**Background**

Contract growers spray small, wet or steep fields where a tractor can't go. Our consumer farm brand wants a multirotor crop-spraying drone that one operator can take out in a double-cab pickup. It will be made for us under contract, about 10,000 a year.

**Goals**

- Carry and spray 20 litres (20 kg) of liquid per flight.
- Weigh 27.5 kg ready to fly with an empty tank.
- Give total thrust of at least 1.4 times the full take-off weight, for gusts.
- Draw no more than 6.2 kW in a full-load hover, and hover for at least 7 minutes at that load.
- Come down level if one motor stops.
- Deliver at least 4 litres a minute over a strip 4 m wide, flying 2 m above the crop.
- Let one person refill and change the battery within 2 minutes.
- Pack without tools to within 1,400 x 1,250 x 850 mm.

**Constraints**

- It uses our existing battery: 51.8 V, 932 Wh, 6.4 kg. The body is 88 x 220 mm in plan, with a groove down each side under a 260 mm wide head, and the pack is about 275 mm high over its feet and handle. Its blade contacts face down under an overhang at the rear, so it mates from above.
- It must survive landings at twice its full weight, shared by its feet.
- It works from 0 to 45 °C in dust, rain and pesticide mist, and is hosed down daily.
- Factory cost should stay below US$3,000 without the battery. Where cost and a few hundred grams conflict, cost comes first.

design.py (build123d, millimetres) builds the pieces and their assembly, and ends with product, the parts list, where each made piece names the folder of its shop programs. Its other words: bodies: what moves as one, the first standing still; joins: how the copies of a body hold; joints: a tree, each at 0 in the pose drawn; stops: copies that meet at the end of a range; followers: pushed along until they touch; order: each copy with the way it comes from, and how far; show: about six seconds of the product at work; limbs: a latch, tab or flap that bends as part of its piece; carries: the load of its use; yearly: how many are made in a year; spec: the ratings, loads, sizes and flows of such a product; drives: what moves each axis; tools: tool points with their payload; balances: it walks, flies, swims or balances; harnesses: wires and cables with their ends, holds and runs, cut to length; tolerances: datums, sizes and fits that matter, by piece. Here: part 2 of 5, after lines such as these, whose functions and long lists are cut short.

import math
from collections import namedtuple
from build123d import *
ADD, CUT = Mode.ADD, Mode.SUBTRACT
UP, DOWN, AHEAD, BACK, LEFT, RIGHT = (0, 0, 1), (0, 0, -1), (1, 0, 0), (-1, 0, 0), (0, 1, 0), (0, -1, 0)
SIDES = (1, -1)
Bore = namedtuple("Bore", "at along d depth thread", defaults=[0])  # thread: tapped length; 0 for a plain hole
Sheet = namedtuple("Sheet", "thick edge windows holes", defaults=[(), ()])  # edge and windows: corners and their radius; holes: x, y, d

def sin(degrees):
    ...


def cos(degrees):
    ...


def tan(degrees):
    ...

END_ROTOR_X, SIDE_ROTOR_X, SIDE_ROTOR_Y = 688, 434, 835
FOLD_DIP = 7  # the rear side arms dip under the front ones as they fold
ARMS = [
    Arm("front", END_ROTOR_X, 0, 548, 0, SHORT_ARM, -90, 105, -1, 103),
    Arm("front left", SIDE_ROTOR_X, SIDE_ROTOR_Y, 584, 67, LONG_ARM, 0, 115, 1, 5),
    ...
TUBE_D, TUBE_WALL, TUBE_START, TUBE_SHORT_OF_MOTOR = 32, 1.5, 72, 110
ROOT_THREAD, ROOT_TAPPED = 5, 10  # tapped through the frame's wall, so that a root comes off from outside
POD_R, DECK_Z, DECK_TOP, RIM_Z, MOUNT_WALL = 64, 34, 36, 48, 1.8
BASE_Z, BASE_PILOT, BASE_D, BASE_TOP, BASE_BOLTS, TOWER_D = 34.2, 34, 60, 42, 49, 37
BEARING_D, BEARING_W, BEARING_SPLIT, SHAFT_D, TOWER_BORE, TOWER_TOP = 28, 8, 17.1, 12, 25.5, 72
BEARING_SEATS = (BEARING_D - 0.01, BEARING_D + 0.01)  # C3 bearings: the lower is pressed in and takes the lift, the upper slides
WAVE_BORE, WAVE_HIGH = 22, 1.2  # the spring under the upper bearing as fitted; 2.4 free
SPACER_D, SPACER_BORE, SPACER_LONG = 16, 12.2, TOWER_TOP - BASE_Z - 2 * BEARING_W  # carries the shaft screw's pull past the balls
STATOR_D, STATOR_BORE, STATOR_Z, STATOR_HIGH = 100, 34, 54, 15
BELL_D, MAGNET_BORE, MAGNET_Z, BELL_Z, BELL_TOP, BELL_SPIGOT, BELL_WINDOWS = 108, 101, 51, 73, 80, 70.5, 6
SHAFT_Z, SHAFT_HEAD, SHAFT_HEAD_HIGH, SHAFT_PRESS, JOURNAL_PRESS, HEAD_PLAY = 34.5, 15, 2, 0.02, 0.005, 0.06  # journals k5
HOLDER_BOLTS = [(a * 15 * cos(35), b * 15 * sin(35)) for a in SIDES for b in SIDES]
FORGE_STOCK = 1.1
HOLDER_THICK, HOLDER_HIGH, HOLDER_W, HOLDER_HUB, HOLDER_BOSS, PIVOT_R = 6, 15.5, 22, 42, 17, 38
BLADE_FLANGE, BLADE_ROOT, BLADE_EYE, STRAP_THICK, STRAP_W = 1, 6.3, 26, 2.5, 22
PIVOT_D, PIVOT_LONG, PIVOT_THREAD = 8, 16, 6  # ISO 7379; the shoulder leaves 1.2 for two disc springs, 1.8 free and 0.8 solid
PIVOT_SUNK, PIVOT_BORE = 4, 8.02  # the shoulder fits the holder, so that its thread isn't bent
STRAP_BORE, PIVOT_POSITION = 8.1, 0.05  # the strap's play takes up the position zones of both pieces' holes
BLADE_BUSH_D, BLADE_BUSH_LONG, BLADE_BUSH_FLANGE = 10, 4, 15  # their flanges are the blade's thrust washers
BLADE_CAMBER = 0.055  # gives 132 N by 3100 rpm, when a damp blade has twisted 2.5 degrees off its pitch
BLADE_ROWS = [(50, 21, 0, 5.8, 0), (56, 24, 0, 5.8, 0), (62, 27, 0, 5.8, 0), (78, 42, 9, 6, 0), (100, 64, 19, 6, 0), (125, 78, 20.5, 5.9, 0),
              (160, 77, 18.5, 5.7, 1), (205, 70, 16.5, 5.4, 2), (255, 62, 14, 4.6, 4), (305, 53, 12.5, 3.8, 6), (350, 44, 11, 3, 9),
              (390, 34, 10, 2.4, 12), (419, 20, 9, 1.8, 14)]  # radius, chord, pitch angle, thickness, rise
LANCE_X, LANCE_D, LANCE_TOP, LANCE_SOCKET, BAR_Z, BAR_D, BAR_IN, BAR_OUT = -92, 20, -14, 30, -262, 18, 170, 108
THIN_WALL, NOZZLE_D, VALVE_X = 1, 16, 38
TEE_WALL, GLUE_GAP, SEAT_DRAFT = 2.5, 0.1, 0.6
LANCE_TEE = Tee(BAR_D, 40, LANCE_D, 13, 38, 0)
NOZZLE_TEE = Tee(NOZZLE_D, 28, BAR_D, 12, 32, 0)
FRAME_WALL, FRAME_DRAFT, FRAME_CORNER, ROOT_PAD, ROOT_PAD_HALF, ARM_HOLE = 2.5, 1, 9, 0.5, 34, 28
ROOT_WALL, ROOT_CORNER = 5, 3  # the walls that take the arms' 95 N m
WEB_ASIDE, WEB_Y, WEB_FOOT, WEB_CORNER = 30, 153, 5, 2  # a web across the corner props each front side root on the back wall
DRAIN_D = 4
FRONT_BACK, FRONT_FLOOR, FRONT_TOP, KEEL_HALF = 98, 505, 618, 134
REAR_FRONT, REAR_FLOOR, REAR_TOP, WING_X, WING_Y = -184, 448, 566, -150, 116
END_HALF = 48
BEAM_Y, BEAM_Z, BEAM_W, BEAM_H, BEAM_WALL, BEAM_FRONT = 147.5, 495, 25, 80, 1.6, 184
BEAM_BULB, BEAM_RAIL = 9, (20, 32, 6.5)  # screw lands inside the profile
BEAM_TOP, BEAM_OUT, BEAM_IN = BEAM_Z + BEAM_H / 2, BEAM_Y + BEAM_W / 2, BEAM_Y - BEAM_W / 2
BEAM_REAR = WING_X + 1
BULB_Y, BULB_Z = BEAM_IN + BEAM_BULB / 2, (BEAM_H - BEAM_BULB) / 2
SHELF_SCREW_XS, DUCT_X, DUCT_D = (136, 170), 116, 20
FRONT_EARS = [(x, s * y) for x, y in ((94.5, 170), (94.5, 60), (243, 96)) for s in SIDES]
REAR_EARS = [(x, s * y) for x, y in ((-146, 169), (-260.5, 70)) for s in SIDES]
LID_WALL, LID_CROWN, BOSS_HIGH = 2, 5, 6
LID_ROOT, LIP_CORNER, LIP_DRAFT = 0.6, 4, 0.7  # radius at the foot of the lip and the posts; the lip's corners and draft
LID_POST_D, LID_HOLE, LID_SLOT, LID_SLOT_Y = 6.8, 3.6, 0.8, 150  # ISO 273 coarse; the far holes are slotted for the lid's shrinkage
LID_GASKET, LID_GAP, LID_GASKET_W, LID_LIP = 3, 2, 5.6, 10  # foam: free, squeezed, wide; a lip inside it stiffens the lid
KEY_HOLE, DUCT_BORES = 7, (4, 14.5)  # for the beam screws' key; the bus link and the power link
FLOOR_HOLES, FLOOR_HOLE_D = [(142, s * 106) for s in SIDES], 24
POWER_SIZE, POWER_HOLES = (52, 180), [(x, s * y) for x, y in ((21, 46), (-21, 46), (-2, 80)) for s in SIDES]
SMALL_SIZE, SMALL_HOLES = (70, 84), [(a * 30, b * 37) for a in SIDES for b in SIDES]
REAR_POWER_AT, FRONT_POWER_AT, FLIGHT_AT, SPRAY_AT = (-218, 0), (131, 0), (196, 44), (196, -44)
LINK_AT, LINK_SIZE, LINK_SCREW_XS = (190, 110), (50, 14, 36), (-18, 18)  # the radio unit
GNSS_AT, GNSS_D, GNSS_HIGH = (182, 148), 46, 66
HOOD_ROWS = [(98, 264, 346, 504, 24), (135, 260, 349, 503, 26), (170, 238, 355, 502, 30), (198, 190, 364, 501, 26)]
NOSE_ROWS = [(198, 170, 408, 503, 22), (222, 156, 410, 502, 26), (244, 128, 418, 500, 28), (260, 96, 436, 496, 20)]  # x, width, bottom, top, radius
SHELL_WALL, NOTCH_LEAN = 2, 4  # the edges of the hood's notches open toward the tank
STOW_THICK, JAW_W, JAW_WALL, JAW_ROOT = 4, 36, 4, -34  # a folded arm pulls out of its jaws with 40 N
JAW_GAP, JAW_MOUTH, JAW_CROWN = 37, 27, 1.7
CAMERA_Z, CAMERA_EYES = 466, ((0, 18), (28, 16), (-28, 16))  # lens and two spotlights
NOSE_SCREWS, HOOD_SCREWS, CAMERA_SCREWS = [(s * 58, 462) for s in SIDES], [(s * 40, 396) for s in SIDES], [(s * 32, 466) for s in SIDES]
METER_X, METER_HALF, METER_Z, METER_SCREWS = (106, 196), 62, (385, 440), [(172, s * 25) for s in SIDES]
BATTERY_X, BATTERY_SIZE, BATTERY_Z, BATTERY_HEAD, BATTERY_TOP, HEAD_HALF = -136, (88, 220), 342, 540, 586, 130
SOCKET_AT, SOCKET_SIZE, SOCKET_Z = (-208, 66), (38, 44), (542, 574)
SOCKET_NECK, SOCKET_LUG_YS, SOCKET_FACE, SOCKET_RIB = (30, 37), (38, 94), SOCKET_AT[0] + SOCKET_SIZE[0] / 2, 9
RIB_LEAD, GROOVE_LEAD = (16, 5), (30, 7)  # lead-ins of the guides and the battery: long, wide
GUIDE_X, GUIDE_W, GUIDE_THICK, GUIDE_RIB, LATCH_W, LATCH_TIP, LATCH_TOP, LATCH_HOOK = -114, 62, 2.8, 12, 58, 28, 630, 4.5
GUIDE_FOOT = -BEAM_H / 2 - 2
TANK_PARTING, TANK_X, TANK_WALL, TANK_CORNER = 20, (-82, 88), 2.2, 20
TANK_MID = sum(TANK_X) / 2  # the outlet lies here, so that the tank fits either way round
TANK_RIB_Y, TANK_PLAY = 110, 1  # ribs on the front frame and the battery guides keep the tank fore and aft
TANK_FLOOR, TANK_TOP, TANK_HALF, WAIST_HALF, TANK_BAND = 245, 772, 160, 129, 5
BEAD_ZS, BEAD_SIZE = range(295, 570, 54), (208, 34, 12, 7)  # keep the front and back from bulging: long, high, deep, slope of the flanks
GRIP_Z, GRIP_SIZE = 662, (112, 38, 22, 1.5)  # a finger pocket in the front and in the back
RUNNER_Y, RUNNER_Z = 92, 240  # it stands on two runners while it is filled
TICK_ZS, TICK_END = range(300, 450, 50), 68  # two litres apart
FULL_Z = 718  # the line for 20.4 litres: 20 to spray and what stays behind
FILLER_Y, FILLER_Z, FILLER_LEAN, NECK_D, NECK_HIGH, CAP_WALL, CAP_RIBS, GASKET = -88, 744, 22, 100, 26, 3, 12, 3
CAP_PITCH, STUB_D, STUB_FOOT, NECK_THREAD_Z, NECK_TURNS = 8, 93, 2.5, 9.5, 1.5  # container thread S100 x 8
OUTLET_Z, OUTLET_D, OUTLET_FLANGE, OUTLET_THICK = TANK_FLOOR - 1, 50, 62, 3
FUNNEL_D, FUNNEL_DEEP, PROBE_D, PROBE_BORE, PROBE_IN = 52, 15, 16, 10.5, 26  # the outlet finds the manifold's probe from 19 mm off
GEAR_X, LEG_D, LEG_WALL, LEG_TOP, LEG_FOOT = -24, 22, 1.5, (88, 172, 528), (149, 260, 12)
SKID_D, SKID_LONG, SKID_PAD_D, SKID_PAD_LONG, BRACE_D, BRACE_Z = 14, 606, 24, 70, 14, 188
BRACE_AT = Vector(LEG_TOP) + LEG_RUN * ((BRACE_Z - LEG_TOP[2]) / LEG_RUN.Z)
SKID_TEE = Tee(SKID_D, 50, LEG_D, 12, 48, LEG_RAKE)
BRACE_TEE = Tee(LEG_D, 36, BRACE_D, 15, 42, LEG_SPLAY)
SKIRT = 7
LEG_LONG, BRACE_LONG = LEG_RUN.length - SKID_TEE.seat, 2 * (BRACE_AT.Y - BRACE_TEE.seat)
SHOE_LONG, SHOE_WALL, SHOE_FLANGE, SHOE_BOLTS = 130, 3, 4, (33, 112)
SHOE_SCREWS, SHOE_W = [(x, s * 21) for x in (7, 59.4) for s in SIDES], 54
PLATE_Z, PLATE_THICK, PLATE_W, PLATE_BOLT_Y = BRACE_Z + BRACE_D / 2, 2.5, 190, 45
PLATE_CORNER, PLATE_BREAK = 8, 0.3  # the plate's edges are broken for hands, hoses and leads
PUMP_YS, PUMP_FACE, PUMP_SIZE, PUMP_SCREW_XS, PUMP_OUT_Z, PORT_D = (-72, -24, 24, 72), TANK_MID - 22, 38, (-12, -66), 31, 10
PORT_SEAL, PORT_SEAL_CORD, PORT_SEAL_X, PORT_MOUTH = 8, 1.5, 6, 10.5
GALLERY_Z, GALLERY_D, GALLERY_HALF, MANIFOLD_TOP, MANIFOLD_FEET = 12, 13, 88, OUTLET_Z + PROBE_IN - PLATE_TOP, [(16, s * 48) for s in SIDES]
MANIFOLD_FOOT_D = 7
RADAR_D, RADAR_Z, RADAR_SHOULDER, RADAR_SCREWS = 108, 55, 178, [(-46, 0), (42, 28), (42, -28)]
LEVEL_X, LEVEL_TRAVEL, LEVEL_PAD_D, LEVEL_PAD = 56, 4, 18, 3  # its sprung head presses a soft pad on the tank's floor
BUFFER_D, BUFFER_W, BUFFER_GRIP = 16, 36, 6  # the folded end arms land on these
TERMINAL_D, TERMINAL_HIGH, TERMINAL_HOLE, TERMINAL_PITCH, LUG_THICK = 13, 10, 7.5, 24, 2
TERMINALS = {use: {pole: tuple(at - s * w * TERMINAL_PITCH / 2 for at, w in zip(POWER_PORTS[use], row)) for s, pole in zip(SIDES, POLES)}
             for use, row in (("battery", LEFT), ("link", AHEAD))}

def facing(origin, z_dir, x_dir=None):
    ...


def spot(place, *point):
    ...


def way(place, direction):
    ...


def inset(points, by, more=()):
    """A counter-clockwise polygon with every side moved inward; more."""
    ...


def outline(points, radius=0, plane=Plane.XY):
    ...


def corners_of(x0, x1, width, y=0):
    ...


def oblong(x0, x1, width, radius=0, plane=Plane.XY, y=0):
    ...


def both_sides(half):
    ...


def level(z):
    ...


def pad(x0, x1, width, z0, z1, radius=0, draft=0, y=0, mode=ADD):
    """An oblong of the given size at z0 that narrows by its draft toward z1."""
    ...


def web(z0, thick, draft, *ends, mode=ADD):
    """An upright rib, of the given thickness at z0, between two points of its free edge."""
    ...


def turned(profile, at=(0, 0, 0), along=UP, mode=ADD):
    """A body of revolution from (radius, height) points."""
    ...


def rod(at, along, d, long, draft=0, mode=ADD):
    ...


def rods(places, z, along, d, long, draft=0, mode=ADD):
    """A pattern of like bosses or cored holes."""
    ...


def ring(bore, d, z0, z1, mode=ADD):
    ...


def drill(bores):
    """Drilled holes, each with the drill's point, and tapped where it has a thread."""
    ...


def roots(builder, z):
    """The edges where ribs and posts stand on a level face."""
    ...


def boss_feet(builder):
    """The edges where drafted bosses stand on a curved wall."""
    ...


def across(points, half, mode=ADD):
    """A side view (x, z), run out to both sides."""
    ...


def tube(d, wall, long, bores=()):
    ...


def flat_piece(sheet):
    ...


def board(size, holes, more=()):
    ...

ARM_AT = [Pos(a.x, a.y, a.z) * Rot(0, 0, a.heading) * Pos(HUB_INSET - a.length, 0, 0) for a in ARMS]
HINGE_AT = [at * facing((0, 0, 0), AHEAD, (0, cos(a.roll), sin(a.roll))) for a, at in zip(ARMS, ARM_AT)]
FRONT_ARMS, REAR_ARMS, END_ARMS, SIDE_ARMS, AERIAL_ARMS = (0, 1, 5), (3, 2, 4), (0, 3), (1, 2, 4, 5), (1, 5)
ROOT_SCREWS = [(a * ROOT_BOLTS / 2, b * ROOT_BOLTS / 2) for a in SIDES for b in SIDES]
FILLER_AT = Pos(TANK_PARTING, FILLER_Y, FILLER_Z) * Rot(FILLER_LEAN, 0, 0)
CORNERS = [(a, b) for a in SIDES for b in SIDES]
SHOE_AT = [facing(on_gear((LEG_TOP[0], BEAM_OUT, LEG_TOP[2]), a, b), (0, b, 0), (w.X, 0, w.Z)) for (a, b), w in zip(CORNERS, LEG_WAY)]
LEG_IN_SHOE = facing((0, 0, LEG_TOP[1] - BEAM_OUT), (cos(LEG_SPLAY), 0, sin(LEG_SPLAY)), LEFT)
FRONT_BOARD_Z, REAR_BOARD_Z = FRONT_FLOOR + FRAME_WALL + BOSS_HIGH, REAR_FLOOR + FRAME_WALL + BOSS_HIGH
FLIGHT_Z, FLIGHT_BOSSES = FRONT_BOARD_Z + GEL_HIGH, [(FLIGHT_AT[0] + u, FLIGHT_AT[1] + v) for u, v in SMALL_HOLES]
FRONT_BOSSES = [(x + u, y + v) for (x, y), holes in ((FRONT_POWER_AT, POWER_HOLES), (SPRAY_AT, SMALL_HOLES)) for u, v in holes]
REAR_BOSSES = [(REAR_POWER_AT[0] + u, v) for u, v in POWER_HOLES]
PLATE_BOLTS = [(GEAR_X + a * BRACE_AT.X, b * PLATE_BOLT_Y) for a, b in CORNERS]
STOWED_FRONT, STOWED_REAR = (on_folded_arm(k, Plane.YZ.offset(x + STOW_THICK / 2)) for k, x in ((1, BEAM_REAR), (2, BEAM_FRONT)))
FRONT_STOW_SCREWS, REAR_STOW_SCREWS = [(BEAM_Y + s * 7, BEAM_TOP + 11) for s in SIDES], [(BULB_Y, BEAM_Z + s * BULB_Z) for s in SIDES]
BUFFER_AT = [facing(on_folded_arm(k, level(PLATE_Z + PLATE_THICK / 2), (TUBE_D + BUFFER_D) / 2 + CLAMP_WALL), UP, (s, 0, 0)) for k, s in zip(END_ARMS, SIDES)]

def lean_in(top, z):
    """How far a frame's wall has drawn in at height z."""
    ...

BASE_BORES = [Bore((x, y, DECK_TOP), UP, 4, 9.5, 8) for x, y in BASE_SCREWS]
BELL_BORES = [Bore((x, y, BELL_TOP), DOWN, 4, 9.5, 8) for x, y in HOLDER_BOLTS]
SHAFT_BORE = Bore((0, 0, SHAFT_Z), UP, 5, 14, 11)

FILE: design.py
def make_motor_base(machined=True):
    seat, slide, bore = (d / 2 for d in (*BEARING_SEATS, TOWER_BORE))
    low, high = BASE_Z + BEARING_W, TOWER_TOP - BEARING_W - WAVE_HIGH
    flange = [(BASE_D / 2 - 0.2, BASE_TOP), (TOWER_D / 2 + 1.5, BASE_TOP), (TOWER_D / 2 + 0.3, BASE_TOP + 1.2), (TOWER_D / 2, STATOR_Z)]
    with BuildPart() as p:
        if machined:
            turned([(seat + 0.4, BASE_Z), (BASE_PILOT / 2 - 0.4, BASE_Z), (BASE_PILOT / 2, BASE_Z + 0.4), (BASE_PILOT / 2, DECK_TOP), (BASE_D / 2, DECK_TOP), *flange,
                    (STATOR_BORE / 2, STATOR_Z), (STATOR_BORE / 2, TOWER_TOP - 0.5), (STATOR_BORE / 2 - 0.5, TOWER_TOP), (slide + 0.4, TOWER_TOP), (slide, TOWER_TOP - 0.4),
                    (slide, high), (bore, high), (bore, low), (seat, low), (seat, BASE_Z + 0.4)])
            drill(BASE_BORES)
        else:
            turned([(seat - 0.3, BASE_Z - 0.5), (BASE_PILOT / 2 + 0.4, BASE_Z - 0.5), (BASE_PILOT / 2 + 0.6, DECK_TOP - 0.5), (BASE_D / 2, DECK_TOP - 0.5), *flange,
                    (STATOR_BORE / 2 + 0.8, STATOR_Z + 1), (STATOR_BORE / 2 + 0.3, TOWER_TOP + 0.5), (seat - 0.3, TOWER_TOP + 0.5), (seat - 0.7, high + 0.5),
                    (bore - 0.3, high), (bore - 0.7, STATOR_Z), (bore - 0.3, low), (seat - 0.7, low - 0.5)])
    return p.part


def make_motor_bell(machined=True):
    rim, spigot, shaft = BELL_D / 2, MAGNET_BORE / 2 - 0.02, SHAFT_D / 2
    top = [(rim - 0.2, BELL_TOP - 3.5), (rim - 4, BELL_TOP - 1), (22, BELL_TOP - 0.6)]
    under = [(10.5, BELL_TOP - 6), (19.5, BELL_TOP - 6), (21, BELL_TOP - 3.2), (spigot - 2.4, BELL_TOP - 3.5)]
    with BuildPart() as p:
        if machined:
            turned([(shaft, TOWER_TOP), (8.2, TOWER_TOP), *under, (spigot - 1.8, BELL_SPIGOT), (spigot, BELL_SPIGOT), (spigot, BELL_Z), (rim, BELL_Z), *top,
                    (21.5, BELL_TOP), (shaft + 0.5, BELL_TOP), (shaft, BELL_TOP - 0.5)])
            drill(BELL_BORES)
        else:
            turned([(shaft - 0.6, TOWER_TOP - 0.4), (7.8, TOWER_TOP - 0.4), (8.2, TOWER_TOP), *under, (spigot - 1.76, BELL_SPIGOT - 0.4), (spigot + 0.3, BELL_SPIGOT - 0.4),
                    (spigot + 0.5, BELL_Z - 0.4), (rim, BELL_Z - 0.4), *top, (21.2, BELL_TOP + 0.4), (shaft - 1, BELL_TOP + 0.4)])
        for k in range(BELL_WINDOWS):  # cooling air leaves here
            turn = k * 360 / BELL_WINDOWS + 30
            rod((35 * cos(turn), 35 * sin(turn), BELL_Z), UP, 23, BELL_TOP - BELL_Z, 3, CUT)
    return p.part


def make_bearing_spacer():
    return tube(SPACER_D, (SPACER_D - SPACER_BORE) / 2, SPACER_LONG)


def make_motor_shaft():
    r, tight, head, top = (SHAFT_D + JOURNAL_PRESS) / 2, (SHAFT_D + SHAFT_PRESS) / 2, (SHAFT_HEAD - HEAD_PLAY) / 2, BELL_TOP + SHAFT_HEAD_HIGH
    with BuildPart() as p:
        turned([(0, SHAFT_Z), (r - 0.5, SHAFT_Z), (r, SHAFT_Z + 0.5), (r, TOWER_TOP + 0.2), (tight, TOWER_TOP + 0.6), (tight, BELL_TOP),
                (head, BELL_TOP), (head, top), (0, top)])
        drill([SHAFT_BORE])
    return p.part


def make_blade_holder(machined=True):
    stock = FORGE_STOCK
    with BuildPart() as p:
        pad(-PIVOT_R - HOLDER_W / 2, PIVOT_R + HOLDER_W / 2, HOLDER_W, -stock, HOLDER_THICK, HOLDER_W / 2 - 0.5, 5)
        rod((0, 0, -stock), UP, HOLDER_HUB, HOLDER_THICK + stock, 5)
        for s in SIDES:
            turned([(0, 0), (HOLDER_BOSS / 2 + 1.5, 0), (HOLDER_BOSS / 2, 1.5), (HOLDER_BOSS / 2 - 1, HOLDER_HIGH - HOLDER_THICK + stock),
                    (0, HOLDER_HIGH - HOLDER_THICK + stock)], (s * PIVOT_R, 0, HOLDER_THICK))
        if machined:
            split(bisect_by=level(0))
            split(bisect_by=level(HOLDER_HIGH), keep=Keep.BOTTOM)
            Hole(SHAFT_HEAD / 2)
            with Locations(*HOLDER_BOLTS):
                Hole(2.25)
            with Locations((PIVOT_R, 0, HOLDER_HIGH), (-PIVOT_R, 0, HOLDER_HIGH)):
                CounterBoreHole(PIVOT_THREAD / 2, PIVOT_BORE / 2, PIVOT_SUNK)
    return p.part


def make_blade_strap():
    with BuildPart() as p:
        with BuildSketch():
            RectangleRounded(2 * PIVOT_R + STRAP_W, STRAP_W, STRAP_W / 2 - 1)
            with Locations((PIVOT_R, 0), (-PIVOT_R, 0)):
                Circle(STRAP_BORE / 2, mode=CUT)
        extrude(amount=STRAP_THICK)
    return p.part


def camber_point(row, share):
    """A point of a blade's mean line; share runs from the leading edge (0) to the trailing edge (1)."""
    _, chord, angle, _, rise = row
    y = BLADE_ROWS[0][1] / 2 + 0.3 * (chord - BLADE_ROWS[0][1]) - share * chord
    return y, rise + y * tan(angle) + 4 * BLADE_CAMBER * (angle > 0) * chord * share * (1 - share)


def aerofoil(row):
    shape = ((0, 0), (0.08, 0.6), (0.3, 1), (0.65, 0.65), (1, 0))  # share of the chord, share of the thickness
    land = 1
    with BuildSketch(Plane.YZ.offset(row[0] - PIVOT_R)) as sketch:
        with BuildLine():
            upper, lower = ([Vector(*camber_point(row, c)) + Vector(0, s * (land + (row[3] - land) * t) / 2) for c, t in shape] for s in SIDES)
            shares = [c for c, _ in shape]
            add(Edge.make_spline(upper, parameters=shares))
            Line(upper[-1], lower[-1])
            add(Edge.make_spline(lower, parameters=shares))
            Line(lower[0], upper[0])
        make_face()
    return sketch.sketch


def make_blade_ccw():
    with BuildPart() as p:
        loft([aerofoil(row) for row in BLADE_ROWS])
        for s in SIDES:
            pad(-BLADE_EYE / 2, 21, BLADE_EYE, 0, s * BLADE_ROOT / 2, 9, 3)
        Hole(BLADE_BUSH_D / 2)
    return p.part


def make_blade_cw():
    blade = make_blade_ccw()
    with BuildPart() as p:
        add(blade)
        mirror(about=Plane.XZ, mode=Mode.REPLACE)
    return p.part


# ---------------------------------------------------------------- tees, lances and landing gear

def branch_room(t):
    """The socket in a branch, with a shoulder for the tube."""
    r = (t.branch_d + GLUE_GAP) / 2
    return [(0, 0), (min(t.run_d, t.branch_d) / 2 - 1.6, 0), (min(t.run_d / 2, r - 1.2), t.seat), (r, t.seat), (r + (t.reach - t.seat) * tan(SEAT_DRAFT), t.reach), (0, t.reach)]


def tee(t):
    """One tube runs through along x; the other ends in the branch."""
    run, branch, half = (t.run_d + GLUE_GAP) / 2, (t.branch_d + GLUE_GAP) / 2, t.run_long / 2
    with BuildPart() as p:
        rod((-half, 0, 0), AHEAD, 2 * (run + TEE_WALL), t.run_long)
        turned([(0, 0), (run - 1 + TEE_WALL, 0), (branch + TEE_WALL, t.seat - 1), (branch + TEE_WALL, t.reach), (0, t.reach)])
        flare = run + half * tan(SEAT_DRAFT)
        turned([(0, -half), (flare, -half), (run, 0), (flare, half), (0, half)], along=AHEAD, mode=CUT)
        turned(branch_room(t), mode=CUT)
    return p.part


def u_section(radius, deep, plane):
    """Half round over a tube, with two drafted skirts."""
    edge = (radius * cos(1), radius * sin(1))
    foot = edge[0] + (deep + edge[1]) * tan(1)
    with BuildSketch(plane) as sketch:
        with BuildLine():
            ThreePointArc(edge, (0, radius), (-edge[0], edge[1]))
            Polyline((-edge[0], edge[1]), (-foot, -deep), (foot, -deep), edge)
        make_face()
    return sketch.sketch


def run_place(t):
    return Rot(0, -t.lean, 0)


def saddle_form(t, wall, deep, half, mode=ADD):
    return extrude(u_section((t.run_d + GLUE_GAP) / 2 + wall, deep, Plane(run_place(t) * Location(Plane.YZ))), half, both=True, mode=mode)


def saddle_half(t):
    return (t.run_d + GLUE_GAP) / 2 + TEE_WALL + 0.05


def saddle_bores(t):
    return [Bore((0, saddle_half(t), 0), RIGHT, 4.2, 2 * saddle_half(t) + 1)]


def saddle(t, machined):
    """A socket along z on a leaning saddle, which is bolted astride the other tube."""
    run, branch = ((d + GLUE_GAP) / 2 + TEE_WALL for d in (t.run_d, t.branch_d))
    with BuildPart() as p:
        saddle_form(t, TEE_WALL, SKIRT, t.run_long)
        pad(-t.run_long / 2, t.run_long / 2, 4 * run, -2 * SKIRT, t.reach, draft=1, mode=Mode.INTERSECT)
        turned([(0, 4), (min(run - 1.2, branch + 0.5), 4), (branch + 0.4, t.seat - 1), (branch, t.reach), (0, t.reach)])
        if branch < run:  # the socket stands on the saddle's back
            fillet(boss_feet(p), TEE_WALL / 2)
        saddle_form(t, 0, 2 * SKIRT, t.run_long, CUT)
        turned(branch_room(t), mode=CUT)
        if machined:
            drill(saddle_bores(t))
    return p.part


LEG_BOLT_ZS = (*SHOE_BOLTS, (BRACE_AT - Vector(LEG_TOP)).length)
LEG_BORES = [Bore((LEG_D / 2, 0, z), BACK, 4.2, LEG_D + 1) for z in LEG_BOLT_ZS]
BRACE_BORES = [Bore((BRACE_D / 2, 0, BRACE_LONG / 2 + s * PLATE_BOLT_Y), BACK, 4.2, BRACE_D + 1) for s in SIDES]
SKID_BORES = [Bore((SKID_D / 2, 0, SKID_LONG / 2 + s * LEG_FOOT[0]), BACK, 4.2, SKID_D + 1) for s in SIDES]
SHOE_HALF = LEG_D / 2 + SHOE_WALL + 0.05
SHOE_BORES = [Bore(tuple(spot(LEG_IN_SHOE, SHOE_HALF, 0, z)), RIGHT, 4.2, 2 * SHOE_HALF + 1) for z in SHOE_BOLTS]


def make_lance_tee():
    return tee(LANCE_TEE)


def make_nozzle_holder():
    return tee(NOZZLE_TEE)


def make_skid_tee(machined=True):
    return saddle(SKID_TEE, machined)


def make_brace_tee(machined=True):
    return saddle(BRACE_TEE, machined)


LANCE_LONG, BAR_LONG = LANCE_TOP - BAR_Z - LANCE_TEE.seat, BAR_IN + BAR_OUT - 2 * NOZZLE_TEE.seat


def make_lance():
    return tube(LANCE_D, THIN_WALL, LANCE_LONG)


def make_crossbar():
    return tube(BAR_D, THIN_WALL, BAR_LONG)


def make_leg():
    return tube(LEG_D, LEG_WALL, LEG_LONG, LEG_BORES)


def make_skid():
    return tube(SKID_D, LEG_WALL, SKID_LONG, SKID_BORES)


def make_brace():
    return tube(BRACE_D, LEG_WALL, BRACE_LONG, BRACE_BORES)


def trough(radius, along):
    """The section of the leg socket: half round over the leg, flaring to the beam."""
    plane = Plane(origin=spot(LEG_IN_SHOE, 0, 0, along), x_dir=LEFT, z_dir=way(LEG_IN_SHOE, UP))
    return u_section(radius, 60, plane)


def make_leg_socket(machined=True):
    with BuildPart() as p:
        extrude(trough(SHOE_HALF, -20), SHOE_LONG + 20, dir=way(LEG_IN_SHOE, UP))
        across([(-6, 0), (SHOE_LONG + 8, 0), (SHOE_LONG + 8, 70), (-4.8, 70)], SHOE_LONG, Mode.INTERSECT)
        pad(-2, SHOE_SCREWS[-1][0] + 9, SHOE_W, 0, SHOE_FLANGE, 6, 2)
        fillet([edge for edge in p.edges(Select.NEW) if edge.center().Z > 1], SHOE_WALL / 2)
        with BuildPart(mode=CUT) as room:
            extrude(trough(SHOE_HALF - SHOE_WALL, -20), SHOE_LONG + 30, dir=way(LEG_IN_SHOE, UP))
            across([(-3.85, -1), (SHOE_LONG + 20, -1), (SHOE_LONG + 20, 70), (-2.35, 70)], SHOE_LONG, Mode.INTERSECT)
            fillet(room.faces().sort_by(Axis.X)[0].edges().sort_by(Axis.Z)[1:], SHOE_WALL / 2)
        rods(SHOE_SCREWS, 0, UP, 5.4, SHOE_FLANGE, -1, CUT)
        if machined:
            drill(SHOE_BORES)
    return p.part


def make_skid_pad():
    with BuildPart() as p:
        rod((0, 0, -4), UP, SKID_PAD_D, SKID_PAD_LONG)
        fillet(p.edges().filter_by(GeomType.CIRCLE), 3.5)
        rod((0, 0, 0), UP, SKID_D - 0.4, SKID_PAD_LONG, mode=CUT)
    return p.part


# ---------------------------------------------------------------- centre frame

def face_point(k, aside):
    """A point of the frame's rim behind the root of arm k."""
    point = spot(ARM_AT[k], -ROOT_PAD, aside, 0)
    return point.X, point.Y


FRONT_PLAN = both_sides([face_point(0, END_HALF), face_point(1, -56), face_point(1, 42), (FRONT_BACK, face_point(1, 42)[1])])
REAR_PLAN = both_sides([(REAR_FRONT, WING_Y), (WING_X, WING_Y), face_point(2, -(WING_X - face_point(2, 0)[0]) / sin(ARMS[2].heading)),
                        face_point(2, 52), face_point(3, -END_HALF)])
FRONT_BORES = ([Bore((x, y, FRONT_TOP), DOWN, 3, 9, 7.5) for x, y in FRONT_EARS]
               + [Bore((x, y, FRONT_BOARD_Z), DOWN, 3, 6.4, 5.4) for x, y in FRONT_BOSSES + FLIGHT_BOSSES])
SOCKET_SCREWS = [(REAR_FRONT - lean_in(REAR_TOP, SOCKET_Z[0] + 10), SOCKET_AT[1] + s * 16, SOCKET_Z[0] + 10) for s in SIDES]


def key_place(side, z):
    """Where a beam screw's axis leaves the rear frame's back wall."""
    (x0, y0), (x1, y1) = REAR_PLAN[3:5]
    return facing((x0 + (BULB_Y - y0) * (x1 - x0) / (y1 - y0) + lean_in(REAR_TOP, z), side * BULB_Y, z), AHEAD)


KEY_AT = [key_place(a, BEAM_Z + b * BULB_Z) for a, b in CORNERS]
REAR_BORES = ([Bore((x, y, REAR_TOP), DOWN, 3, 9, 7.5) for x, y in REAR_EARS]
              + [Bore((x, y, REAR_BOARD_Z), DOWN, 3, 6.4, 5.4) for x, y in REAR_BOSSES]
              + [Bore(at, BACK, 4.5, 6) for at in SOCKET_SCREWS]
              + [Bore((BEAM_REAR, s * y, z), BACK, 4, 9.5, 8.5) for s in SIDES for y, z in FRONT_STOW_SCREWS]
              + [Bore(tuple(spot(at, 0, 0, -1)), AHEAD, KEY_HOLE, 9) for at in KEY_AT]
              + [Bore((BEAM_REAR, a * BULB_Y, BEAM_Z + b * BULB_Z), BACK, 5.5, 9) for a, b in CORNERS]
              + [Bore((BEAM_REAR, s * BEAM_Y, BEAM_Z), BACK, DUCT_D, 9) for s in SIDES])


def tub(plan, top, floor, wall, mode=ADD, thick=()):
    """thick: the sides of the plan that take the arms' load."""
    more = [(ROOT_WALL - wall) * (k in thick) for k in range(len(plan))]
    radii = [ROOT_CORNER if more[k - 1] and more[k] else FRAME_CORNER - wall for k in range(len(plan))]
    sections = [outline(inset(plan, wall + lean_in(top, z), more), radii, level(z)) for z in (top, floor + wall)]
    return loft(sections, ruled=True, mode=mode)


def seat(place, half, top, bottom, proud, machined):
    """A flat upright face on a drafted wall; place has x pointing out of it. As cast it follows the draft."""
    z, deep = place.position.Z, lean_in(top, bottom)
    faces = (0, 0) if machined else (0.3 + deep, 0.3)
    loft([oblong(-proud - 2 - less, face, 2 * (half - less), plane=Plane(place).offset(height - z))
          for height, less, face in zip((top, bottom), (0, deep), faces)], ruled=True)


def root_seats(arms, top, machined):
    for k in arms:
        seat(ARM_AT[k], ROOT_PAD_HALF - 1, top, ARMS[k].z - ROOT_PAD_HALF, ROOT_PAD, machined)
        if machined:
            inward = way(HINGE_AT[k], DOWN)
            drill([Bore(HINGE_AT[k].position, inward, ARM_HOLE, 8), *(Bore(spot(HINGE_AT[k], x, y, 0), inward, ROOT_THREAD, ROOT_TAPPED + 1, ROOT_TAPPED) for x, y in ROOT_SCREWS)])


def shelves(wall):
    """Cuts the steps with which the front frame sits on the beams."""
    for s in SIDES:
        step = [(KEEL_HALF - wall - 1, FRONT_FLOOR - 1), (KEEL_HALF - wall, BEAM_TOP + wall), (2 * KEEL_HALF, BEAM_TOP + wall), (2 * KEEL_HALF, FRONT_FLOOR - 1)]
        extrude(outline([(s * y, z) for y, z in step], plane=Plane.YZ), END_ROTOR_X, dir=AHEAD, mode=CUT)


def make_front_frame(machined=True):
    """Carries three arms and holds the flight, spray and front power boards."""
    with BuildPart() as p:
        tub(FRONT_PLAN, FRONT_TOP, FRONT_FLOOR, 0)
        shelves(0)
        rods(FRONT_EARS, FRONT_TOP, DOWN, 10, 6, 3)
        with BuildPart(mode=CUT) as room:
            tub(FRONT_PLAN, FRONT_TOP, FRONT_FLOOR, FRAME_WALL, thick=(1, 2, 4, 5, 7))
            shelves(FRAME_WALL)
            for s in SIDES:
                ends = [(x, s * y, FRONT_TOP - LID_LIP) for x, y in (face_point(1, WEB_ASIDE), (FRONT_BACK, WEB_Y))]
                web(BEAM_TOP + FRAME_WALL, WEB_FOOT, FRAME_DRAFT, *ends, mode=CUT)
                fillet(room.edges(Select.NEW).sort_by(SortBy.LENGTH)[-4:], WEB_CORNER)
        root_seats(FRONT_ARMS, FRONT_TOP, machined)
        rods(FRONT_BOSSES + FLIGHT_BOSSES, FRONT_FLOOR + FRAME_WALL, UP, 7, BOSS_HIGH, 3)
        for s in SIDES:
            pad(SHELF_SCREW_XS[0] - 7, SHELF_SCREW_XS[1] + 7, 14, BEAM_TOP + FRAME_WALL, BEAM_TOP + 5, 5, 3, y=s * BULB_Y)
            for x in SHELF_SCREW_XS:
                rod((x, s * BULB_Y, BEAM_TOP), UP, 5.4, 5, -2, CUT)
            rod((DUCT_X, s * BEAM_Y, BEAM_TOP), UP, DUCT_D, FRAME_WALL, -3, CUT)
            pad(TANK_X[1] + TANK_PLAY, FRONT_BACK + 2, 4, FRONT_TOP, FRONT_TOP - 40, 1.5, FRAME_DRAFT, y=s * TANK_RIB_Y)
        rods(FLOOR_HOLES, FRONT_FLOOR, UP, FLOOR_HOLE_D, FRAME_WALL, -2, CUT)
        rods(METER_SCREWS, FRONT_FLOOR, UP, 4.4, FRAME_WALL, -3, CUT)
        rods([(LINK_AT[0] + x, LINK_AT[1]) for x in LINK_SCREW_XS], FRONT_FLOOR, UP, 3.3, FRAME_WALL, -3, CUT)
        if machined:
            drill(FRONT_BORES)
    return p.part


def make_rear_frame(machined=True):
    """Carries three arms and holds the battery socket and the rear power board."""
    with BuildPart() as p:
        tub(REAR_PLAN, REAR_TOP, REAR_FLOOR, 0)
        rods(REAR_EARS, REAR_TOP, DOWN, 10, 6, 3)
        tub(REAR_PLAN, REAR_TOP, REAR_FLOOR, FRAME_WALL, CUT, thick=range(1, 8))
        root_seats(REAR_ARMS, REAR_TOP, machined)
        for s in SIDES:
            seat(Pos(BEAM_REAR, s * BEAM_Y, BEAM_Z), BEAM_W / 2 + 2, REAR_TOP, BEAM_Z - BEAM_H / 2 - 1, BEAM_REAR - WING_X, machined)
        rods(REAR_BOSSES, REAR_FLOOR + FRAME_WALL, UP, 7, BOSS_HIGH, 3)
        rods([(REAR_POWER_AT[0], s * WING_Y) for s in SIDES], REAR_FLOOR, UP, DRAIN_D, FRAME_WALL, mode=CUT)
        for _, y, _ in SOCKET_SCREWS:  # two ribs, milled upright for the battery socket
            loft([oblong(SOCKET_FACE - 0.3 - more, REAR_FRONT - 1 - more, SOCKET_RIB + 2 * more, plane=level(z), y=y)
                  for z in (REAR_TOP, REAR_FLOOR + FRAME_WALL) for more in [lean_in(REAR_TOP, z)]], ruled=True)
        if machined:
            pad(SOCKET_FACE - 5, SOCKET_FACE, SOCKET_SIZE[1], SOCKET_Z[0], REAR_TOP, y=SOCKET_AT[1], mode=CUT)
            drill(REAR_BORES)
    return p.part


def round_lid_screws(screws, d, z0, z1, draft, mode=ADD):
    """A post or a hole at each screw: round near the lid's middle, oblong at its ends."""
    for x, y in screws:
        if abs(y) < LID_SLOT_Y:
            rod((x, y, z0), DOWN, d, z0 - z1, draft, mode)
        else:
            with BuildSketch(level(z0), mode=Mode.PRIVATE) as slot:
                with Locations((x, y)):
                    SlotCenterToCenter(LID_SLOT, d, 90)
            extrude(slot.sketch, z1 - z0, taper=draft, mode=mode)


def lid(builder, plan, screws, crown):
    """A lid with a raised, hollow crown and a lip inside its gasket. A post under each screw sets the gasket's squeeze."""
    extrude(outline(plan, FRAME_CORNER), LID_WALL)
    for more, draft, mode in ((LID_ROOT, LIP_DRAFT, ADD), (LID_WALL, -LIP_DRAFT, CUT)):
        loft([outline(inset(plan, LID_GASKET_W + more - z * tan(draft)), LIP_CORNER, level(z)) for z in (0, -LID_LIP)], ruled=True, mode=mode)
    rods(screws, 0, UP, 10, LID_WALL)
    round_lid_screws(screws, LID_POST_D, 0, -LID_GAP, 3)
    ceiling = builder.faces().filter_by(Plane.XY).group_by(Axis.Z)[-2].sort_by(SortBy.AREA)[-1]
    fillet([*roots(builder, 0), *ceiling.outer_wire().edges()], LID_ROOT)
    round_lid_screws(screws, LID_HOLE, LID_WALL, -LID_GAP, -1, CUT)
    for z, less, mode in ((LID_WALL, 0, ADD), (0, 0.6, CUT)):
        loft([outline(inset(crown, less), 14, level(z)), outline(inset(crown, less + 8), 6, level(z + LID_CROWN))], ruled=True, mode=mode)


def make_front_lid():
    with BuildPart() as p:
        lid(p, FRONT_PLAN, FRONT_EARS, both_sides([(248, 42), (214, 116), (108, 116)]))
        for s in SIDES:
            rod((GNSS_AT[0], s * GNSS_AT[1], 0), UP, GNSS_D + 2, LID_WALL)
            rod((GNSS_AT[0], s * GNSS_AT[1], 0), UP, 10.4, LID_WALL, mode=CUT)
    return p.part


def round_socket(size, more):
    return corners_of(SOCKET_AT[0] - size[0] / 2 - more, SOCKET_AT[0] + size[0] / 2 + more, size[1] + 2 * more, SOCKET_AT[1])


SOCKET_LUGS = [(SOCKET_AT[0], y) for y in SOCKET_LUG_YS]
SOCKET_PATCH = round_socket(SOCKET_SIZE, 1)

def make_rear_lid():
    with BuildPart() as p:
        lid(p, REAR_PLAN, REAR_EARS + SOCKET_LUGS, [(-194, 28), (-250, 28), (-250, -44), (-232, -130), (-194, -130)])
        pad(SOCKET_AT[0], REAR_FRONT, SOCKET_SIZE[1] + 3, 0, -LID_LIP, draft=-2, y=SOCKET_AT[1], mode=CUT)
        extrude(outline(round_socket(SOCKET_NECK, 0.4), 3), LID_WALL, mode=CUT)
    return p.part


REAR_OPENING = inset(REAR_PLAN, LID_GASKET_W)
FRONT_GASKET = Sheet(LID_GASKET, (FRONT_PLAN, FRAME_CORNER), [(inset(FRONT_PLAN, LID_GASKET_W), LIP_CORNER)])
REAR_GASKET = Sheet(LID_GASKET, (REAR_PLAN, FRAME_CORNER),  # it also lies on the battery socket's shoulder
                    [([*REAR_OPENING, *((min(x, REAR_OPENING[0][0]), y) for x, y in (SOCKET_PATCH[k] for k in (1, 0, 3, 2)))], [LIP_CORNER] * len(REAR_OPENING) + [1] * 4),
                     (round_socket(SOCKET_NECK, 0), 3)])


def make_front_gasket():
    return flat_piece(FRONT_GASKET)


def make_rear_gasket():
    return flat_piece(REAR_GASKET)


def beam_room(side):
    """The hollow of the beam's profile, (y, z) about its middle."""
    y, z = BEAM_W / 2 - BEAM_WALL, BEAM_H / 2 - BEAM_WALL
    bulb_y, bulb_z, (low, high, thick) = BEAM_BULB - BEAM_W / 2, BEAM_H / 2 - BEAM_BULB, BEAM_RAIL
    half = [(y, low - 3), (BEAM_W / 2 - thick, low), (BEAM_W / 2 - thick, high), (y, high + 3), (y, z), (bulb_y, z), (bulb_y, bulb_z + 2), (bulb_y - 2, bulb_z), (-y, bulb_z)]
    return [(side * u, v) for u, v in both_sides(half)]


HOSE_CLIP_XS = (60, -100, 170)


def beam_bores(side):
    shoes = [at for at, (_, b) in zip(SHOE_AT, CORNERS) if b == side]
    return ([Bore(tuple(spot(at, x, y, 0)), (0, -side, 0), 5, 10.5, 9) for at in shoes for x, y in SHOE_SCREWS]
            + [Bore((BEAM_REAR, side * BULB_Y, BEAM_Z + s * BULB_Z), AHEAD, 5, 17, 14) for s in SIDES]
            + [Bore((BEAM_FRONT, side * y, z), BACK, 4, 9, 7.5) for y, z in REAR_STOW_SCREWS]
            + [Bore((x, side * BULB_Y, BEAM_TOP), DOWN, 5, 12.5, 11) for x in SHELF_SCREW_XS]
            + [Bore((GUIDE_X, side * BEAM_IN, BEAM_Z + s * BULB_Z), (0, side, 0), 4, 12, 10.5) for s in SIDES]
            + [Bore((x, side * BULB_Y, BEAM_Z - BEAM_H / 2), UP, 3, 7, 6) for x in HOSE_CLIP_XS]
            + [Bore((DUCT_X, side * BEAM_Y, BEAM_TOP), DOWN, DUCT_D, 24)])


def beam(side):
    section = Plane(origin=(BEAM_REAR, side * BEAM_Y, BEAM_Z), x_dir=LEFT, z_dir=AHEAD)
    with BuildPart() as p:
        extrude(oblong(-BEAM_W / 2, BEAM_W / 2, BEAM_H, 0.5, section), BEAM_FRONT - BEAM_REAR, dir=AHEAD)
        extrude(outline(beam_room(side), plane=section), BEAM_FRONT - BEAM_REAR, dir=AHEAD, mode=CUT)
        drill(beam_bores(side))
    return p.part


def make_left_beam():
    return beam(1)


def make_right_beam():
    return beam(-1)


def jaw_section(z):
    """Two jaws with flared hooks, open toward +x, and a stop between them. Hooks and stop are crowned, as the tube lies a little askew."""
    r, inner, nose, less = TUBE_D / 2 / cos(FOLD_DIP), JAW_GAP / 2, JAW_MOUTH / 2, abs(z) / JAW_W * 2
    reach, outer = math.sqrt(r ** 2 - nose ** 2), inner + JAW_WALL
    corners = both_sides([(-TUBE_D / 2, 1.1), (JAW_ROOT, 1.1), (JAW_ROOT, inner - 1.5), (JAW_ROOT + 1.5, inner), (reach - 7.5, inner), (reach, nose), (reach + 7, inner + 1.5),
                          (reach + 4.3, outer + 0.4), (reach, inner), (reach - 6, outer), (JAW_ROOT - 0.5, outer), (JAW_ROOT - JAW_WALL, inner + 0.5)])
    crowned = [JAW_CROWN * less * (k in (4, len(corners) - 6, len(corners) - 1)) for k in range(len(corners))]
    return outline(inset(corners, abs(z) * tan(SEAT_DRAFT), crowned), plane=level(z))


def arm_clamp(centre, upper, lower, screws):
    """Holds a folded arm. The edges of its stalk and its screws are given as (y, z) on the aircraft's left side."""
    upper, lower, screws = ([(y - centre.Y, z - centre.Z) for y, z in points] for points in (upper, lower, screws))
    back = [(JAW_ROOT - JAW_WALL / 2, s * JAW_GAP / 2) for s in SIDES]
    with BuildPart() as p:
        loft([jaw_section(z) for z in (-JAW_W / 2, 0, JAW_W / 2)], ruled=True)
        loft([outline(inset([*upper, *lower, *back[::-1]], abs(z) * tan(2)), [12, *[1] * (len(upper + lower) - 2), 12], level(z))
              for z in (-STOW_THICK / 2, 0, STOW_THICK / 2)], ruled=True)
        for along in (UP, DOWN):
            rods(screws, 0, along, 4.4, STOW_THICK / 2, -2, CUT)
    return p.part


def make_front_arm_clamp():
    """Stands on the beam, screwed to the rear frame."""
    return arm_clamp(STOWED_FRONT, [(BEAM_OUT + 20, BEAM_TOP + 23), (BEAM_IN, BEAM_TOP + 23)], [(BEAM_IN, BEAM_TOP), (BEAM_OUT + 28, BEAM_TOP)], FRONT_STOW_SCREWS)


def make_rear_arm_clamp():
    """Also shuts the beam's front end."""
    low = BEAM_TOP - BEAM_H
    return arm_clamp(STOWED_REAR, [(BEAM_OUT + 4, low + 32), (BEAM_OUT, BEAM_TOP), (BEAM_IN, BEAM_TOP)], [(BEAM_IN, low), (BEAM_OUT, low)], REAR_STOW_SCREWS)


def battery_guide(latch):
    """x points up the battery, z toward it. Two ribs run in the battery's groove and draw in toward the ledge that carries it. The edge rib stops the tank."""
    ledge, hook, top = BATTERY_HEAD - BEAM_Z, BATTERY_TOP - BEAM_Z + 0.2, LATCH_TOP - BEAM_Z
    reach, (long, lead) = BEAM_IN - BATTERY_SIZE[1] / 2 + 5, RIB_LEAD
    half = [(ledge, GUIDE_RIB + 1.4 - lead), (ledge - long, GUIDE_RIB + 1.4), (-BEAM_H / 2, GUIDE_RIB + 1.4),
            (-BEAM_H / 2, GUIDE_RIB - 1.4), (ledge - long - 0.5, GUIDE_RIB - 1.4), (ledge - 2.8, GUIDE_RIB - 0.7 - lead)]
    ribs, root = both_sides(half), GUIDE_THICK / 2
    radii = [2 * root * (x == half[-1][0]) for x, _ in ribs]  # under the ledge
    with BuildPart() as p:
        loft([outline(inset(ribs, (z - GUIDE_THICK) * tan(0.7)), radii, level(z)) for z in (GUIDE_THICK, reach)], ruled=True)
        across([(ledge - long, reach), (ledge, reach - lead), (ledge, reach)], GUIDE_W, CUT)
        pad(-BEAM_H, BEAM_H, 2 * GUIDE_W, 0, GUIDE_THICK)
        for s in SIDES:
            pad(3 - BEAM_H / 2, ledge - 4, 6, GUIDE_THICK, reach - 6, draft=0.7, y=s * GUIDE_W / 2)
        fillet(roots(p, GUIDE_THICK), root)
        pad(GUIDE_FOOT, ledge + 2, GUIDE_W, 0, reach, 4, 0.7, mode=Mode.INTERSECT)  # the edge ribs end flush with the plate
        if latch:
            leaf = both_sides([(top, LATCH_TIP / 2), (ledge - 8, LATCH_W / 2)])
            loft([outline(inset(leaf, z * tan(2)), 4 - z * tan(2), level(z)) for z in (0, GUIDE_THICK)], ruled=True)
            for s in (-1, 0, 1):  # the catch: three ramps
                loft([oblong(hook, hook + 14, 2.4, plane=level(GUIDE_THICK), y=s * 11), oblong(hook + 0.05, hook + 1.5, 2, plane=level(GUIDE_THICK + LATCH_HOOK), y=s * 11)], ruled=True)
            pad(top - 5, top - 2.5, LATCH_TIP - 3, GUIDE_THICK, GUIDE_THICK + 1.5, draft=5)  # thumb ridge
            fillet([edge for edge in roots(p, GUIDE_THICK) if edge.center().X > hook - 1], root / 2)
        rods([(s * BULB_Z, 0) for s in SIDES], 0, UP, 4.4, GUIDE_THICK, -2, CUT)
    return p.part


def make_plain_guide():
    return battery_guide(False)


def make_battery_guide():
    """One hand bends its leaf off the battery's top, the other lifts."""
    return battery_guide(True)


def shell_sections(rows, wall):
    sections = []
    for k, (x, width, low, high, radius) in enumerate(rows):
        a, b = rows[max(k - 1, 0)], rows[min(k + 1, len(rows) - 1)]
        side, under = (wall * math.hypot(1, change / (b[0] - a[0])) for change in ((a[1] - b[1]) / 2, a[2] - b[2]))
        sections.append(oblong(side - width / 2, width / 2 - side, high - wall - low - under, radius - wall, Plane.YZ.offset(x), (high - wall + low + under) / 2))
    return sections


def hood_notches():
    """Ways for the leads and the meter's bracket above, the pump hoses below and the arm hoses at the sides."""
    mouth, far = HOOD_ROWS[0][0] - 20, HOOD_ROWS[0][1]
    notches = []
    for plane, deep, x, half, middle, radius in ((Plane.XZ.offset(-far), 2 * far, 160, 36, FRONT_FLOOR + 20, 3), (level(FRONT_FLOOR - 12), far, 184, 36, 0, 4),
                                                 (level(HOOD_ROWS[0][2] + 22), -far, 150, 90, 0, 10), (Plane.XZ.offset(-far), 2 * far, 132, 27, 419, 8)):
        corners = both_sides([(x, half), (mouth, half + (x - mouth) * tan(NOTCH_LEAN))])
        notches.append(extrude(outline([(u, middle + v) for u, v in corners], radius, plane), deep, mode=Mode.PRIVATE))
    return notches


def make_spray_hood():
    """Covers the flow meter. It is open toward the tank, with slots for the hoses and leads."""
    front = HOOD_ROWS[-1][0]
    with BuildPart() as p:
        loft(shell_sections(HOOD_ROWS, 0))
        with BuildPart(mode=CUT) as room:
            loft(shell_sections(HOOD_ROWS, SHELL_WALL))
            split(bisect_by=Plane.YZ.offset(front - SHELL_WALL), keep=Keep.BOTTOM)
            fillet(room.faces().sort_by(Axis.X)[-1].edges(), SHELL_WALL / 2)
        add(hood_notches(), mode=CUT)
        for y, z, d in [*((y, z, 3.4) for y, z in NOSE_SCREWS + CAMERA_SCREWS), *((y, z, 4.5) for y, z in HOOD_SCREWS), (0, CAMERA_Z - 12, 14)]:
            rod((front, y, z), BACK, d, SHELL_WALL, -2, CUT)
    return p.part


def make_nose_shell():
    back, front = NOSE_ROWS[0][0], NOSE_ROWS[-1][0]
    with BuildPart() as p:
        loft(shell_sections(NOSE_ROWS, 0))
        with BuildPart(mode=CUT) as room:
            loft(shell_sections(NOSE_ROWS, SHELL_WALL))
            split(bisect_by=Plane.YZ.offset(front - SHELL_WALL), keep=Keep.BOTTOM)
            fillet(room.faces().sort_by(Axis.X)[-1].edges(), SHELL_WALL / 2)
            for y, z in NOSE_SCREWS:
                rod((back, y, z), AHEAD, 5.8, front - back, -0.6, CUT)
            fillet(boss_feet(room), SHELL_WALL / 2)
        for y, z in NOSE_SCREWS:
            rod((back, y, z), AHEAD, 2.4, 14, 0.5, CUT)
        for y, d in CAMERA_EYES:
            rod((front, y, CAMERA_Z), BACK, d + 0.6, SHELL_WALL, -2, CUT)
    return p.part


def make_power_board():
    return board(POWER_SIZE, POWER_HOLES, [(*at, TERMINAL_HOLE) for pair in TERMINALS.values() for at in pair.values()])


def jack_at(side):
    """A satellite receiver's jack on the flight board."""
    return -28, side * 24 - 3


def make_flight_board():
    return board(SMALL_SIZE, SMALL_HOLES)


def make_spray_board():
    return board(SMALL_SIZE, SMALL_HOLES)


# ---------------------------------------------------------------- tank and spray circuit

TANK_PROFILE = [(30, TANK_FLOOR), (WAIST_HALF, TANK_FLOOR + 4), (WAIST_HALF, BEAM_TOP), (TANK_HALF, BEAM_TOP), (TANK_HALF, TANK_TOP),
                (FILLER_Y + (TANK_TOP - FILLER_Z) / tan(FILLER_LEAN), TANK_TOP), (-TANK_HALF, FILLER_Z - (TANK_HALF + FILLER_Y) * tan(FILLER_LEAN)),
                (-TANK_HALF, BEAM_TOP), (-WAIST_HALF, BEAM_TOP), (-WAIST_HALF, TANK_FLOOR + 4), (-30, TANK_FLOOR)]


def tank_section(x, less):
    """A waist that hangs between the beams, under a head that rests on them."""
    with BuildSketch(Plane.YZ.offset(x)) as sketch:
        Polygon(*inset(TANK_PROFILE, less), align=None)
        corners = sketch.vertices()
        armpits = [v for v in corners if abs(v.X) <= WAIST_HALF and abs(v.Y - BEAM_TOP) < 6]
        fillet([v for v in corners if v not in armpits], TANK_CORNER - less)
        fillet([sketch.vertices().sort_by_distance(v)[0] for v in armpits], 5 + less)
    return sketch.sketch


def hollows(wall, x, inward):
    """The beads and the finger pocket of the tank's front or back."""
    for z, (long, high, deep, slope) in [*((z, BEAD_SIZE) for z in BEAD_ZS), (GRIP_Z, GRIP_SIZE)]:
        with BuildPart(mode=Mode.PRIVATE) as hollow:
            loft([oblong(-long / 2 - more, long / 2 + more, high + 2 * more, 15 + more, Plane.YZ.offset(x + inward * (wall + depth)), z)
                  for depth, more in ((0, wall * (1 - 0.7 * slope / deep)), (deep, wall * (1 - 0.7 * slope / deep) - slope))], ruled=True)
            fillet(hollow.faces().sort_by(Axis((0, 0, 0), (inward, 0, 0)))[-1].edges(), 3 + wall)
        yield hollow.part


def tank_form(wall, neck):
    """The tank's outside, or the surface that lies one wall inside it."""
    beads = [hollow for x, inward in zip(TANK_X, SIDES) for hollow in hollows(wall, x, inward)]
    with BuildPart() as form:
        loft([tank_section(x, wall + abs(x - TANK_PARTING) * tan(1)) for x in (TANK_X[0] + wall, TANK_PARTING, TANK_X[1] - wall)], ruled=True)
        faces = form.faces().sort_by(Axis.X)
        fillet(faces[0].edges() + faces[-1].edges(), TANK_CORNER - 4 - wall)
        add(beads, mode=CUT)
        faces = form.faces().sort_by(Axis.X)
        fillet([edge for k in (0, -1) for mouth in faces[k].inner_wires() for edge in mouth.edges()], 5 - wall)
        crest = WAIST_HALF + TANK_BAND  # upright bands guide it between the beams
        band = both_sides([(TANK_MID + 42, crest - 10), (TANK_MID + 28, crest - 0.2), (TANK_PARTING, crest), (TANK_MID - 28, crest - 0.8), (TANK_MID - 42, crest - 10)])
        heights = ((TANK_FLOOR + 26, 8), (TANK_FLOOR + 46, 0), (BEAM_TOP - 22, 0), (BEAM_TOP - 6, 8))
        loft([outline(inset(band, wall + less), plane=level(z)) for z, less in heights], ruled=True)
        for s in SIDES:
            runner = [(s * RUNNER_Y + y, RUNNER_Z + z) for y, z in ((-8, 0), (8, 0), (24, 16), (-24, 16))]
            rises = ((TANK_X[0] + 18, 11), (TANK_X[0] + 32, 1), (TANK_PARTING, 0), (TANK_X[1] - 32, 0.6), (TANK_X[1] - 18, 11))
            loft([outline([(y, z + rise) for y, z in inset(runner, wall)], plane=Plane.YZ.offset(x)) for x, rise in rises], ruled=True)
        rod((TANK_MID, 0, OUTLET_Z + wall), UP, OUTLET_FLANGE + 2 - wall, 5, -45)  # a flat sump for the outlet's flange
        r, foot = STUB_D / 2 - wall, STUB_FOOT - wall / 2
        turned([(0, -4), (r + foot + 4, -4), (r, foot), (r, neck), (0, neck)], FILLER_AT.position, way(FILLER_AT, UP))
        add([FILLER_AT * half for half in neck_thread([(r - 0.5, -1.8), (r + 0.9, 0.2), (r - 0.5, 2.2)] if wall else buttress())])
        if not wall:
            tick = both_sides([(TICK_END, WAIST_HALF - 0.4), (TANK_PARTING, WAIST_HALF + 0.4)])
            for z in TICK_ZS:
                extrude(outline(tick, plane=level(z)), 2)
            full = [(TICK_END, 0), (TICK_END, TANK_HALF - 0.4), (TANK_PARTING, TANK_HALF + 0.4), (TANK_PARTING, 0)]  # opposite the filler
            extrude(outline(full, plane=level(FULL_Z)), 2)
    return form.part


def neck_thread(profile, start=0, turns=NECK_TURNS):
    """A thread round the filler, in half turns."""
    with BuildPart(mode=Mode.PRIVATE) as half:
        with BuildLine():
            Helix(CAP_PITCH, CAP_PITCH / 2, profile[0][0])
        sweep(outline(profile, plane=Plane.XZ), is_frenet=True)
    return [Pos(0, 0, NECK_THREAD_Z + k * CAP_PITCH / 2) * Rot(0, 0, 90 + k * 180) * half.part for k in range(round(2 * start), round(2 * (start + turns)))]


def buttress(play=0):
    root, crest = STUB_D / 2 - 0.5, NECK_D / 2 + play
    return [(root, -1.9), (crest, -1.2), (crest, 0.4 + play), (root, 2.4 + play)]


OUTLET_BORE = Bore((TANK_MID, 0, OUTLET_Z), UP, OUTLET_D, 6)


def make_tank():
    outside, room = tank_form(0, NECK_HIGH), tank_form(TANK_WALL, NECK_HIGH + 1)
    with BuildPart() as p:
        add(outside)
        add(room, mode=CUT)
        drill([OUTLET_BORE])
    return p.part


CAP_SEAT, CAP_RIM, GASKET_D = NECK_HIGH + GASKET * 0.7, 5, (82, 94.4)


def make_cap_gasket():
    with BuildPart() as p:
        ring(*GASKET_D, 0, GASKET)
    return p.part


def make_coupling_pad():
    with BuildPart() as p:
        rod((0, 0, 0), UP, LEVEL_PAD_D, LEVEL_PAD)
    return p.part


PLATE_NOSE, PLATE_TAIL = ((spot(at, -BUFFER_D / 2, 0, 0).X, BUFFER_W / 2 + 6) for at in BUFFER_AT)
PLATE_OUTLINE = both_sides([PLATE_NOSE, (GEAR_X + BRACE_AT.X + 10, PLATE_BOLT_Y + 12), (PUMP_FACE + 12, PLATE_W / 2 - 8), (PUMP_FACE - 80, PLATE_W / 2 - 8),
                            (GEAR_X - BRACE_AT.X - 10, PLATE_BOLT_Y + 12), PLATE_TAIL])
PLATE_WINDOW = both_sides([(PUMP_FACE - 82, 44), (-138, 32)])
PLATE_HOLES = ([(x, y, 4.5) for x, y in PLATE_BOLTS] + [(PUMP_FACE + x, y, 4.5) for x in PUMP_SCREW_XS for y in PUMP_YS]
               + [(GEAR_X + x, y, 4.5) for x, y in RADAR_SCREWS] + [(TANK_MID + x, y, 3.4) for x, y in MANIFOLD_FEET]
               + [(LEVEL_X + s * 7, 0, 3.4) for s in SIDES])


def make_pump_plate():
    with BuildPart() as p:
        extrude(outline(PLATE_OUTLINE, PLATE_CORNER), PLATE_THICK)
        extrude(outline(PLATE_WINDOW, PLATE_CORNER), PLATE_THICK, mode=CUT)
        chamfer(p.faces().filter_by(Plane.XY).edges(), PLATE_BREAK)
        for x, y, d in PLATE_HOLES:
            rod((x, y, 0), UP, d, PLATE_THICK, mode=CUT)
    return p.part


PORT_SOCKET = [(0, 0), (PORT_MOUTH / 2 + 0.6, 0), (PORT_MOUTH / 2, 1.5), (PORT_MOUTH / 2 - 0.25, TANK_MID - PUMP_FACE), (0, TANK_MID - PUMP_FACE)]
PROBE_WAY = [(0, 3), (PROBE_BORE / 2 - 0.7, 3), (PROBE_BORE / 2, MANIFOLD_TOP), (0, MANIFOLD_TOP)]


def make_manifold():
    """Its probe enters the tank's outlet and lifts the poppet; the four pump inlets plug in from behind."""
    port, wall, r = TANK_MID - PUMP_FACE, 2.5, PROBE_D / 2
    with BuildPart() as p:
        rod((0, -GALLERY_HALF, GALLERY_Z), LEFT, GALLERY_D + 2 * wall, 2 * GALLERY_HALF)
        turned([(0, 0), (r, 0), (r + 1.5, GALLERY_Z), (r + 0.6, 2 * GALLERY_Z), (r, MANIFOLD_TOP - 18), (r - 0.15, MANIFOLD_TOP - 2.5), (r - 1.2, MANIFOLD_TOP), (0, MANIFOLD_TOP)])
        for y in PUMP_YS:
            rod((0, y, GALLERY_Z), BACK, PORT_D + 2 * wall, port)
        for x, y in MANIFOLD_FEET:
            for end in (0, GALLERY_Z + 2):
                rod((x, y, GALLERY_Z), UP if end else DOWN, MANIFOLD_FOOT_D, abs(end - GALLERY_Z), 1)
                pad(4, x - 2, 2.4, GALLERY_Z, end or 4, draft=1, y=y)
            rod((x, y, 0), UP, 2.4, GALLERY_Z - 1, 0.5, CUT)
        turned(PROBE_WAY, mode=CUT)
        for s in SIDES:
            rod((0, s * GALLERY_HALF, GALLERY_Z), (0, -s, 0), GALLERY_D, GALLERY_HALF, SEAT_DRAFT, CUT)
        for y in PUMP_YS:
            turned(PORT_SOCKET, (-port, y, GALLERY_Z), AHEAD, CUT)
    return p.part


# ---------------------------------------------------------------- bought parts

def hexagon(flats, z0, z1, mode=ADD):
    extrude(outline([(flats / 2 / cos(30) * cos(a), flats / 2 / cos(30) * sin(a)) for a in range(0, 360, 60)], plane=level(z0)), z1 - z0, dir=UP, mode=mode)


def shank(d, long):
    return [(0, -long), (0.39 * d, -long), (d / 2, 0.11 * d - long), (d / 2, 0)]


def make_cap_screw(d, long):  # ISO 4762
    head, key = {3: (5.5, 2.5), 4: (7, 3), 5: (8.5, 4)}[d]
    with BuildPart() as p:
        turned([*shank(d, long), (head / 2, 0), (head / 2, 0.9 * d), (0.45 * head, d), (0, d)])
        hexagon(key, 0.45 * d, d, CUT)
    return p.part
